**Hand-over after the visit to the Alpine gift-shop chain**

The customer runs craft and souvenir shops and supplies holiday lodges. They want a Tyrolean roulette: a table game in which a player twists a small finger top in a dished tray and it knocks balls into scoring places. Two to six people play, from age five up.

What they asked for:

- **Volume:** 20,000 sets a year.
- **Price level:** middle. It is a gift to keep, but it sits on an open shelf beside cheaper games. Their buyers want natural, renewable materials.
- **Play:** eight balls in four colours, two of each, as the rule sheet scores by colour. At least ten scoring places, in an easy and a hard grade.
- **Between turns:** loose balls must gather in the middle by themselves, even on a table 1° out of level.
- **Scoring:** a ball that has scored must stay put if somebody tips the tray by 5°. Players must then be able to clear it by hand or by tipping the tray out.
- **Stray balls:** hard-hit balls should stay in the tray. An odd escape is forgiven, a regular one isn't.
- **Size:** with the top and balls lying in the tray, the set must fit a carton space of 250 x 250 x 60 mm.
- **Mass:** 700 g at most without packing, to keep the parcel under a kilogram.
- **Handling:** people pass the tray round by its edge, so allow a thumb pressing down with 100 N anywhere on the rim. Allow 50 N sideways on the end of the top's grip.
- **Surroundings:** heated rooms in winter, damp lodges in summer.
- **Safety:** coatings to EN 71-3. A small-parts warning for under-threes is accepted.

It doesn't have to fit any other product. Materials, processes and suppliers are open.

# The design

The game is a loop: balls gather, the top scatters them, some are caught, and the rest come back. Gravity is the only return force I want, so the tray's floor comes first.

A spherical floor falls to the middle from everywhere. On a table 1° out of level its lowest point moves by R x sin 1°. With a radius of 540 mm that is 9.4 mm, and the top drifts to the same low point as the balls. At 73 mm from the centre this floor has risen 5 mm. A rolling ball climbs that at √(2 x 9.81 x 0.005 / 1.4) = 0.26 m/s, so even weak hits reach the outer ring.

I take 10 mm balls, a stock size. At 160,000 a year they are bought ground, undrilled and ready coloured, with coats to EN 71-3.

**Keeping fast balls in**

I expect a hand to start the top at about 2,000 rpm, still to be tried. A striking corner 9.5 mm from the axis then moves at 209 rad/s x 9.5 mm = 2 m/s. A plain upright wall would stand 17.8 mm over the floor beside it, and a ball hops that with 0.59 m/s of upward speed, under a third of the strike speed. A ramp that curves up to vertical is worse: 2 m/s is worth 200 mm of height.

So the floor runs into a half-round cove of 6 mm radius whose roof ends level under a lip. A ball that runs round it comes back flat, its centre 10.6 mm below the rim. The cove reaches 6.5 mm in under the lip, which leaves the lip 5.6 mm thick at its edge. The opening is 176 mm across.

**Two grades of catch**

The easy places are eight round dimples on a 146 mm circle. Each is a plunge of a 16 mm ball cutter, 3.3 mm deep and 13 mm wide. The floor slopes nearly 8° there, so the cup's lowest point must lie below its inner edge. It does, by 2.5 mm, and the tray would have to tip about 46° before a ball rolled out. The ball stands proud enough to pick.

The hard places are four corner pockets reached by tunnels on the diagonals. An open slot through the rim would be easier to cut, but it would remove the roof where balls arrive and leave the lip with free ends. A 12 mm tunnel passes a 10 mm ball and keeps the rim whole. The four mouths take about 9% of the wall's length, while the dimples take 23% of their ring. The dimples sit half a pitch off the diagonals, so the way to the tunnels stays open.

Each tunnel falls outward at 17° and ends 5.2 mm above the pocket's floor. That is more than a ball's radius, so a ball on the floor meets an upright step and can't roll back. The slope also lets the drill come in from inside the dish, over the opposite rim. It clears the near lip by 0.65 mm; at 20° it would cut it. The pockets are 28 mm across for a fingertip and 28 deep.

**The board's outline and wood**

The pockets' outer edges lie 129 mm from the centre. A round board with 8 mm of wood outside them would be 275 mm across, too wide for the carton. A square with bulged sides and a lobe at each corner holds them in 220 mm, still with about 8 mm of wood outside them at the thinnest place. I don't use the whole 250 mm: in the same thickness the board would grow from 0.58 to 0.58 x (250/220)² = 0.75 kg, before the top and balls.

The board is maple, a panel of edge-glued strips 33 mm thick. Softwood would dent more easily when the top is dropped in, and in plywood the lip would be a few veneers that can peel. Building the tray from a floor and a ring would put a seam in the balls' track. One solid board leaves 8 mm under the middle and 5 mm under the pockets.

At this volume the board is machined. A router cuts the outline, then a lathe turns floor, cove and lip in one chucking, so the track has no step. The lobes need 284 mm of swing. An indexing jig holds the board for the tunnels, which are drilled blind into wood that the pockets then remove, so no drill breaks out. The router cuts pockets and dimples. Sanding and varnish follow; the score numbers and the dimples' paint come last.

**A top in two pieces**

Turned in one piece, the top would need a 37 mm rod 67 mm long, 72 cm³ of wood for about 15 cm³ of top, and its flats would have to be milled. Instead I turn the spindle from 14 mm square beech and leave the stock's own faces as the striker. The disc is turned separately and glued on.

The tip is a 7 mm radius running into a 45° cone, so the top walks instead of drilling into one spot. The flats reach down to 4.1 mm, below a ball's centre. The full corners start at 6.6 mm, 1.6 mm above that centre, so their blow pushes a ball out and slightly down, not up. The disc sits on the striker's shoulder at 17.5 mm and passes 7.5 mm over the balls.

The disc is 37 mm across and 14 thick at the hub, a lens with a rounded rim. With the top leaning 45° the rim is still 5.6 mm off a flat floor; a plain cylinder of the same size would have 1.3 mm left. Its 10 mm bore takes a 9.9 mm seat, leaving 0.1 mm on the diameter for glue.

The stem tapers from 7.5 to 5.5 mm over 35.5 mm. With the disc held, 50 N at its end gives 50 x 35.5 / (π x 7.5³/32) = 43 MPa at the root, against roughly 100 MPa for straight-grained beech. Both pieces are tumbled and varnished, with the glue faces kept bare.

For assembly, glue goes in the bore and the disc is pushed down over the stem to the shoulder. When it has cured, the top gets a test spin. A ball is rolled through every tunnel, then the balls and top are laid in the dish.

**Against the brief**

- **Carton space:** met. 220 x 220 mm, and 48 mm high to the end of the lying stem.
- **Mass:** met. About 823 cm³ of maple at 0.70 g/cm³ is 0.58 kg; the top and balls add under 20 g.
- **Eight balls, ten places, two grades:** met, with twelve places.
- **Gathering at 1°:** met by the floor's shape.
- **Scored balls at 5°:** met in dimples and pockets.
- **Clearing by hand or tipping:** to be tested. A ball's top lies 18 mm down in a pocket, so large fingers may have to tip it out.
- **50 N on the grip:** to be tested. The 43 MPa is under half of beech's strength, but the step at the stem's root is sharp and raises the stress there.
- **100 N on the rim:** to be tested. In a 30 mm board the deep cove would leave a lip 2.6 mm thick. Spread over a 15 mm thumb, the load would give about 9 MPa in it. Where the grain runs along the rim, that is close to what maple bears across the grain, and a split lip can cut a child's thumb. So the board has 3 mm more wood on top, where the tunnel drill can't cut it. The lip is then stressed most 3.5 mm out from the load, where it is 7.1 mm thick: 6 x 100 x 3.5 / (15 x 7.1²) = 2.8 MPa, under a third as much. A press test must prove it before release.
- **Balls staying in:** to be tested. Single balls should come back low, but balls that collide in flight may still jump out.
- **Damp and dry rooms:** to be tested. Nothing is fitted to the board, so it can swell freely, but a wide panel may cup and rock.
- **EN 71-3:** to be tested on our varnish and paint; specified for the balls.
- **Small-parts warning:** needed, as 10 mm balls are small parts. It still has to be put on the pack.
- **Volume:** not shown yet. Routing, turning and bought balls suit 20,000 sets a year, but the machine and sanding times per board must be worked out and set against the shop's capacity before release.
- **Natural materials:** met, as every piece is wood; only the glue, varnish and paint are not.
- **Price:** not costed. I expect sanding the dish to be the dearest step.

design.py (build123d, millimetres) builds the pieces and their assembly, and ends with product, the parts list, where each made piece names the folder of its shop programs. Its other words: bodies: what moves as one, the first standing still; joins: how the copies of a body hold; joints: a tree, each at 0 in the pose drawn; after: joints that move first; holds_by: the pair that keeps a setting, or hand, or load; lifts_off: kept on by its weight, or free to be pulled out; order: each copy with the way it comes from, and how far; show: about six seconds of the product at work; yearly: how many are made in a year; spec: the ratings, loads, sizes and flows of such a product.

FILE: design.py
"""Tyrolean roulette: a dished wooden board, a finger top and eight balls."""
from math import asin, degrees, hypot, sqrt

from build123d import *


# Board: its panel of edge-glued strips is drawn as one piece, without the printed numbers and the dimples' paint
BOARD_WIDTH = 220
BOARD_HEIGHT = 33  # leaves the lip 5.6 thick over the cove, for a thumb's 100 N
SIDE_R = 150  # bulge of each side
WAIST_R = 80  # hollow between a side and a corner lobe
LOBE_R = 18
LOBE_PITCH = 175
EDGE_R = 3  # upper and lower edge
CORNERS = 4
DIAGONAL = 45

DISH_D = 176  # at the lip
DISH_DEPTH = 25  # at the middle, under the top and the balls
FLOOR_R = 540  # the floor is spherical, so that the balls roll back to the middle
COVE_R = 6  # a half round that ends level under the lip, so that a fast ball comes back low over the floor
LIP_R = 1
LIP_UNDER_R = 0.5

DIMPLES = 8
DIMPLE_CIRCLE = 146
DIMPLE_START = 180 / DIMPLES  # half a pitch off the diagonals
DIMPLE_R = 8
DIMPLE_DEPTH = 3.3

POCKET_D = 28
POCKET_PITCH = 163
POCKET_DEPTH = 28  # 5 under the tunnel's sill, so that a ball can't roll back
POCKET_CHAMFER = 0.3

TUNNEL_D = 12  # one on each diagonal
TUNNEL_EXIT_Z = 16.5  # its axis, at the pocket's wall
TUNNEL_SLOPE = 17  # it falls toward the pocket; its drill passes over the opposite rim and clears the lip
TUNNEL_LEAD = 18  # drilled from this far before the exit
TUNNEL_OVERRUN = 8  # to this far beyond it

# Top
STRIKER_SQUARE = 14  # its corners hit the balls
STRIKER_EDGE_R = 1
STRIKER_LENGTH = 17.5
TIP_R = 7
TIP_ANGLE = 90
BORE_D = 10  # the disc is glued on a seat above the striker
GLUE_PLAY = 0.1
SEAT_CHAMFER = 0.5  # leads the disc on
BORE_CHAMFER = 0.5  # clears the radius at the seat's root, so that the disc sits square on the striker
STEM_ROOT_D = 7.5
STEM_END_D = 5.5
STEM_LENGTH = 35.5
STEM_END_R = 0.5
DISC_D = 37
DISC_THICKNESS = 14
DISC_FACE_R = 25
DISC_RIM_R = 2.5

# Balls: a stock item of bead works, sold ready coloured
BALL_D = 10
STOCK_BALL = f"ground wooden game ball {BALL_D} mm, undrilled, EN 71-3"

TOP_AT = (0, 4.7)
TOP_PIVOT = 9.7  # the point of its axis that is as high over the floor lying as standing
TOP_HEADING = 62
TOP_LEAN = 60.5
TOP_ROLL = 35
BALLS = {  # x, y, and the bearing of the dimple, tunnel or wall that it is knocked toward
    "Yellow ball-1": (-13.8, 11.4, 135),
    "Yellow ball-2": (5.7, -16.1, 292.5),
    "Blue ball-1": (-11.4, -11.8, 202.5),
    "Blue ball-2": (17.7, -2.8, 337.5),
    "Red ball-1": (8.2, -6.3, 307),
    "Red ball-2": (11.6, 5.4, 22.5),
    "Natural ball-1": (-1.6, -9.1, 247.5),
    "Natural ball-2": (16, -12.8, 315),
}

FLOOR_CENTRE = Vector(0, 0, BOARD_HEIGHT - DISH_DEPTH + FLOOR_R)


def over_floor(x, gap=0):
    """Height of a point that lies x from the board's axis and gap off the floor."""
    return FLOOR_CENTRE.Z - sqrt((FLOOR_R - gap) ** 2 - x**2)


COVE_X = DISH_D / 2 + LIP_UNDER_R
COVE_Z = over_floor(COVE_X, COVE_R)
FLOOR_EDGE = COVE_X * FLOOR_R / (FLOOR_R - COVE_R)
LIP_Z = COVE_Z + COVE_R
DIMPLE_Z = over_floor(DIMPLE_CIRCLE / 2, DIMPLE_R - DIMPLE_DEPTH)
POCKET_X = POCKET_PITCH / sqrt(2)
TUNNEL_EXIT_X = POCKET_X - POCKET_D / 2
SEAT_D = BORE_D - GLUE_PLAY
SEAT_TOP = STRIKER_LENGTH + DISC_THICKNESS
TOP_LENGTH = SEAT_TOP + STEM_LENGTH
DISC_FACE_OFFSET = sqrt((DISC_FACE_R - DISC_RIM_R) ** 2 - (DISC_D / 2 - DISC_RIM_R) ** 2)


def board_outline():
    with BuildSketch() as outline:
        Circle(BOARD_WIDTH)
        for side in PolarLocations(BOARD_WIDTH / 2 - SIDE_R, CORNERS):
            with Locations(side):
                Circle(SIDE_R, mode=Mode.INTERSECT)
        with GridLocations(LOBE_PITCH, LOBE_PITCH, 2, 2):
            Circle(LOBE_R)
        fillet(outline.vertices(), WAIST_R)
    return outline.sketch


def tunnel_planes():
    """A plane in front of each tunnel's mouth, with z pointing down the tunnel."""
    down = Vector(1, 0, 0).rotate(Axis.Y, TUNNEL_SLOPE)
    mouth = Plane((TUNNEL_EXIT_X, 0, TUNNEL_EXIT_Z), z_dir=down).offset(-TUNNEL_LEAD)
    return [Plane(corner * mouth.location) for corner in PolarLocations(0, CORNERS, DIAGONAL)]


def make_board():
    with BuildPart() as board:
        extrude(board_outline(), BOARD_HEIGHT)
        fillet(board.edges().filter_by(Plane.XY), EDGE_R)

        with BuildSketch(Plane.XZ):  # dish
            with BuildLine():
                floor = RadiusArc((0, over_floor(0)), (FLOOR_EDGE, over_floor(FLOOR_EDGE)), -FLOOR_R)
                cove = TangentArc(floor @ 1, (COVE_X, LIP_Z), tangent=floor % 1)
                lip = JernArc(cove @ 1, cove % 1, LIP_UNDER_R, -90)
                Polyline(lip @ 1, (DISH_D / 2, BOARD_HEIGHT), (0, BOARD_HEIGHT), floor @ 0)
            make_face()
        revolve(axis=Axis.Z, mode=Mode.SUBTRACT)
        fillet(board.faces().sort_by(Axis.Z)[-1].inner_wires()[0].edges(), LIP_R)

        with Locations((0, 0, DIMPLE_Z)), PolarLocations(DIMPLE_CIRCLE / 2, DIMPLES, DIMPLE_START):  # dimples
            Sphere(DIMPLE_R, mode=Mode.SUBTRACT)

        with Locations((0, 0, BOARD_HEIGHT)), GridLocations(POCKET_PITCH, POCKET_PITCH, 2, 2):  # pockets
            CounterSinkHole(POCKET_D / 2, POCKET_D / 2 + POCKET_CHAMFER, POCKET_DEPTH, 90)

        with BuildSketch(*tunnel_planes()):  # tunnels
            Circle(TUNNEL_D / 2)
        extrude(amount=TUNNEL_LEAD + TUNNEL_OVERRUN, mode=Mode.SUBTRACT)
    return board.part


def make_spindle():
    """Blunt tip at the origin, square striker, seat for the disc, tapered stem."""
    with BuildPart() as spindle:
        with BuildSketch(Plane.XZ) as section:
            with BuildLine():
                nose = CenterArc((0, TIP_R), TIP_R, -90, 90 - TIP_ANGLE / 2)
                cone = PolarLine(nose @ 1, STRIKER_SQUARE, 90 - TIP_ANGLE / 2)
                Polyline(cone @ 1, ((cone @ 1).X, STRIKER_LENGTH), (SEAT_D / 2, STRIKER_LENGTH),
                         (SEAT_D / 2, SEAT_TOP - SEAT_CHAMFER), (SEAT_D / 2 - SEAT_CHAMFER, SEAT_TOP),
                         (STEM_ROOT_D / 2, SEAT_TOP), (STEM_END_D / 2, TOP_LENGTH), (0, TOP_LENGTH), (0, 0))
            make_face()
            fillet(section.vertices().group_by(Axis.Y)[-1].sort_by(Axis.X)[-1], STEM_END_R)
        revolve(axis=Axis.Z)

        with BuildSketch():  # the striker keeps the four faces of the square stock
            RectangleRounded(STRIKER_SQUARE, STRIKER_SQUARE, STRIKER_EDGE_R)
        extrude(amount=TOP_LENGTH, mode=Mode.INTERSECT)
    return spindle.part


def make_disc():
    """A lens with a rounded rim and a flat on each face, about its middle."""
    with BuildPart() as disc:
        with BuildSketch(Plane.XZ) as section:
            Rectangle(DISC_D, DISC_THICKNESS, align=(Align.MIN, Align.CENTER))
            for side in (1, -1):
                with Locations((0, side * DISC_FACE_OFFSET)):
                    Circle(DISC_FACE_R, mode=Mode.INTERSECT)
            fillet(section.vertices().sort_by(Axis.X)[-1], DISC_RIM_R)
        revolve(axis=Axis.Z)
        Hole(BORE_D / 2)
        chamfer(disc.faces().filter_by(Plane.XY).sort_by(Axis.Z)[0].inner_wires()[0].edges(), BORE_CHAMFER)
    return disc.part


def make_ball():
    with BuildPart() as ball:
        Sphere(BALL_D / 2)
    return ball.part


def ball_centre(name):
    x, y, _ = BALLS[name]
    return Vector(x, y, over_floor(hypot(x, y), BALL_D / 2))


PIVOT = Vector(*TOP_AT, over_floor(hypot(*TOP_AT), TOP_PIVOT))
TOP_PLACE = Pos(PIVOT) * Rot(Z=TOP_HEADING) * Rot(Y=TOP_LEAN) * Rot(Z=TOP_ROLL) * Pos(Z=-TOP_PIVOT)
TOP_AXIS = list(Plane(TOP_PLACE).z_dir)

if __name__ == "__main__":
    ball = make_ball()
    assembly = Compound(children=[
        Location() * make_board(),  # Board-1
        TOP_PLACE * make_spindle(),  # Spindle-1
        TOP_PLACE * Pos(Z=STRIKER_LENGTH + DISC_THICKNESS / 2) * make_disc(),  # Disc-1
        Pos(ball_centre("Yellow ball-1")) * ball,  # Yellow ball-1
        Pos(ball_centre("Yellow ball-2")) * ball,  # Yellow ball-2
        Pos(ball_centre("Blue ball-1")) * ball,  # Blue ball-1
        Pos(ball_centre("Blue ball-2")) * ball,  # Blue ball-2
        Pos(ball_centre("Red ball-1")) * ball,  # Red ball-1
        Pos(ball_centre("Red ball-2")) * ball,  # Red ball-2
        Pos(ball_centre("Natural ball-1")) * ball,  # Natural ball-1
        Pos(ball_centre("Natural ball-2")) * ball,  # Natural ball-2
    ])

# One round of play: five balls stay in dimples, two run through tunnels, one misses and rolls back.
# A ball's places are (distance from the board's axis, height of its centre).
IN_POCKETS = ["Yellow ball-1", "Natural ball-2"]
MISS = "Red ball-1"
IN_DIMPLES = [name for name in BALLS if name not in [*IN_POCKETS, MISS]]
DIMPLE_EDGE = (DIMPLE_CIRCLE / 2 - BALL_D / 4, DIMPLE_Z)
DIMPLE_SEAT = (DIMPLE_CIRCLE / 2, DIMPLE_Z - DIMPLE_R + BALL_D / 2)
TUNNEL_MOUTH = (DISH_D / 2, 20.5)
TUNNEL_END = (TUNNEL_EXIT_X + 2, 15)
POCKET_SEAT = (POCKET_X, BOARD_HEIGHT - POCKET_DEPTH + BALL_D / 2)
OPEN_FLOOR = (DIMPLE_CIRCLE / 2, over_floor(DIMPLE_CIRCLE / 2, BALL_D / 2))
ACROSS = 2 * degrees(asin(COVE_X / FLOOR_R))  # from wall to wall, about the floor's centre
UPRIGHT = {"top.tilt": -24, "top.lean": -57.5}
TOPPLE = {"tilt": 120, "lean": 57.5}  # each way from upright, until the disc's rim is near the floor
NUDGE = 0.07
STOOD_UP = UPRIGHT | {f"{name}.turn": NUDGE for name in BALLS} | {"Red ball-2.turn": 0.31}
LIFT = 40


def swing(name, reach):
    """Axis and angle about the floor's centre that roll a ball out to this distance."""
    start = ball_centre(name) - FLOOR_CENTRE
    end = Vector(reach, 0, over_floor(reach, BALL_D / 2)).rotate(Axis.Z, BALLS[name][2]) - FLOOR_CENTRE
    return list(start.cross(end).normalized()), start.get_angle(end)


def roll(names, place):
    reach, height = place
    drop = height - over_floor(reach, BALL_D / 2)
    return {f"{name}.turn": swing(name, reach)[1] for name in names} | {f"{name}.slide": drop for name in names}


def ball_joint(name):
    """A ball rolls across the floor, drops into its dimple or pocket, and is lifted or tipped out."""
    seat = DIMPLE_SEAT if name in IN_DIMPLES else POCKET_SEAT if name in IN_POCKETS else OPEN_FLOOR
    turn, drop = roll([name], seat).values()
    wall = swing(name, COVE_X)[1]
    return {"name": name, "type": "turn-slide", "on": "board", "moves": name, "loose": True,
            "at": list(FLOOR_CENTRE), "axis": [0, 0, 1], "about": swing(name, min(seat[0], TUNNEL_EXIT_X))[0],
            "range": {"turn": [wall - ACROSS, max(wall, turn)], "slide": [drop, LIFT]}, "after": STOOD_UP | {f"{name}.turn": turn}}


product = {
    "name": "Tyrolean roulette",
    "yearly": 20000,
    "pieces": {
        "Board": {"folder": "board", "material": "maple", "finish": "maple"},
        "Spindle": {"folder": "spindle", "material": "beech", "finish": "beech"},
        "Disc": {"folder": "disc", "material": "beech", "finish": "beech"},
        "Yellow ball": {"bought": f"{STOCK_BALL}, painted yellow", "material": "beech", "finish": "#ece43c paint"},
        "Blue ball": {"bought": f"{STOCK_BALL}, painted blue", "material": "beech", "finish": "#1558b0 paint"},
        "Red ball": {"bought": f"{STOCK_BALL}, painted red", "material": "beech", "finish": "#d01018 paint"},
        "Natural ball": {"bought": f"{STOCK_BALL}, varnished", "material": "beech", "finish": "beech"},
    },
    "bodies": {"board": ["Board-1"], "top": ["Spindle-1", "Disc-1"], **{name: [name] for name in BALLS}},
    "joins": [["Disc-1", "Spindle-1", "glue"]],
    "joints": [
        {"name": "top", "type": "ball", "on": "board", "moves": "top", "at": list(PIVOT), "axis": TOP_AXIS,
         "range": {way: [UPRIGHT[f"top.{way}"] - far, UPRIGHT[f"top.{way}"] + far] for way, far in TOPPLE.items()},
         "after": UPRIGHT, "lifts_off": True, "holds_by": "hand"},
        *[ball_joint(name) for name in BALLS],
    ],
    "order": [
        {"group": "top", "steps": [{"put": ["Spindle-1"]}, {"put": ["Disc-1"], "from": TOP_AXIS, "travel": TOP_LENGTH}]},
        {"put": ["Board-1"]},
        *[{"put": [name], "from": [0, 0, 1], "travel": LIFT} for name in BALLS],
        {"put": ["@top"], "from": [0, 0, 1], "travel": LIFT},
    ],
    "show": [
        {"move": STOOD_UP, "seconds": 1},
        {"move": {"top.turn": 720, f"{MISS}.turn": 4} | roll(IN_DIMPLES, DIMPLE_EDGE) | roll(IN_POCKETS, TUNNEL_MOUTH), "seconds": 1, "steady": True},
        {"move": {"top.turn": 900, f"{MISS}.turn": 4.5} | roll(IN_DIMPLES, DIMPLE_SEAT) | roll(IN_POCKETS, TUNNEL_END), "seconds": 0.25, "steady": True},
        {"move": {"top.turn": 1080, f"{MISS}.turn": 4} | roll(IN_POCKETS, POCKET_SEAT), "seconds": 0.25, "steady": True},
        {"move": {"top.turn": 1800, f"{MISS}.turn": NUDGE}, "seconds": 1, "steady": True},
        {"move": {"top.turn": 2340, f"{MISS}.turn": 3}, "seconds": 0.8, "steady": True},
        {"move": {"top.turn": 2880, f"{MISS}.turn": NUDGE}, "seconds": 1, "steady": True},
        {"move": {"top.tilt": 0, "top.lean": 0, f"{MISS}.turn": 0}, "seconds": 0.8},
    ],
    "spec": {"size": [BOARD_WIDTH, BOARD_WIDTH, None], "grams": 600, "loads": [
        {"on": "Spindle-1", "newtons": 50, "way": list(Plane(TOP_PLACE).x_dir), "at": list((TOP_PLACE * Pos(Z=TOP_LENGTH)).position)},  # a thumb across the stem
        {"on": "Board-1", "newtons": 100, "way": [0, 0, -1], "at": [DISH_D / 2 + LIP_R, 0, BOARD_HEIGHT]},  # a thumb on the lip
    ]},
}
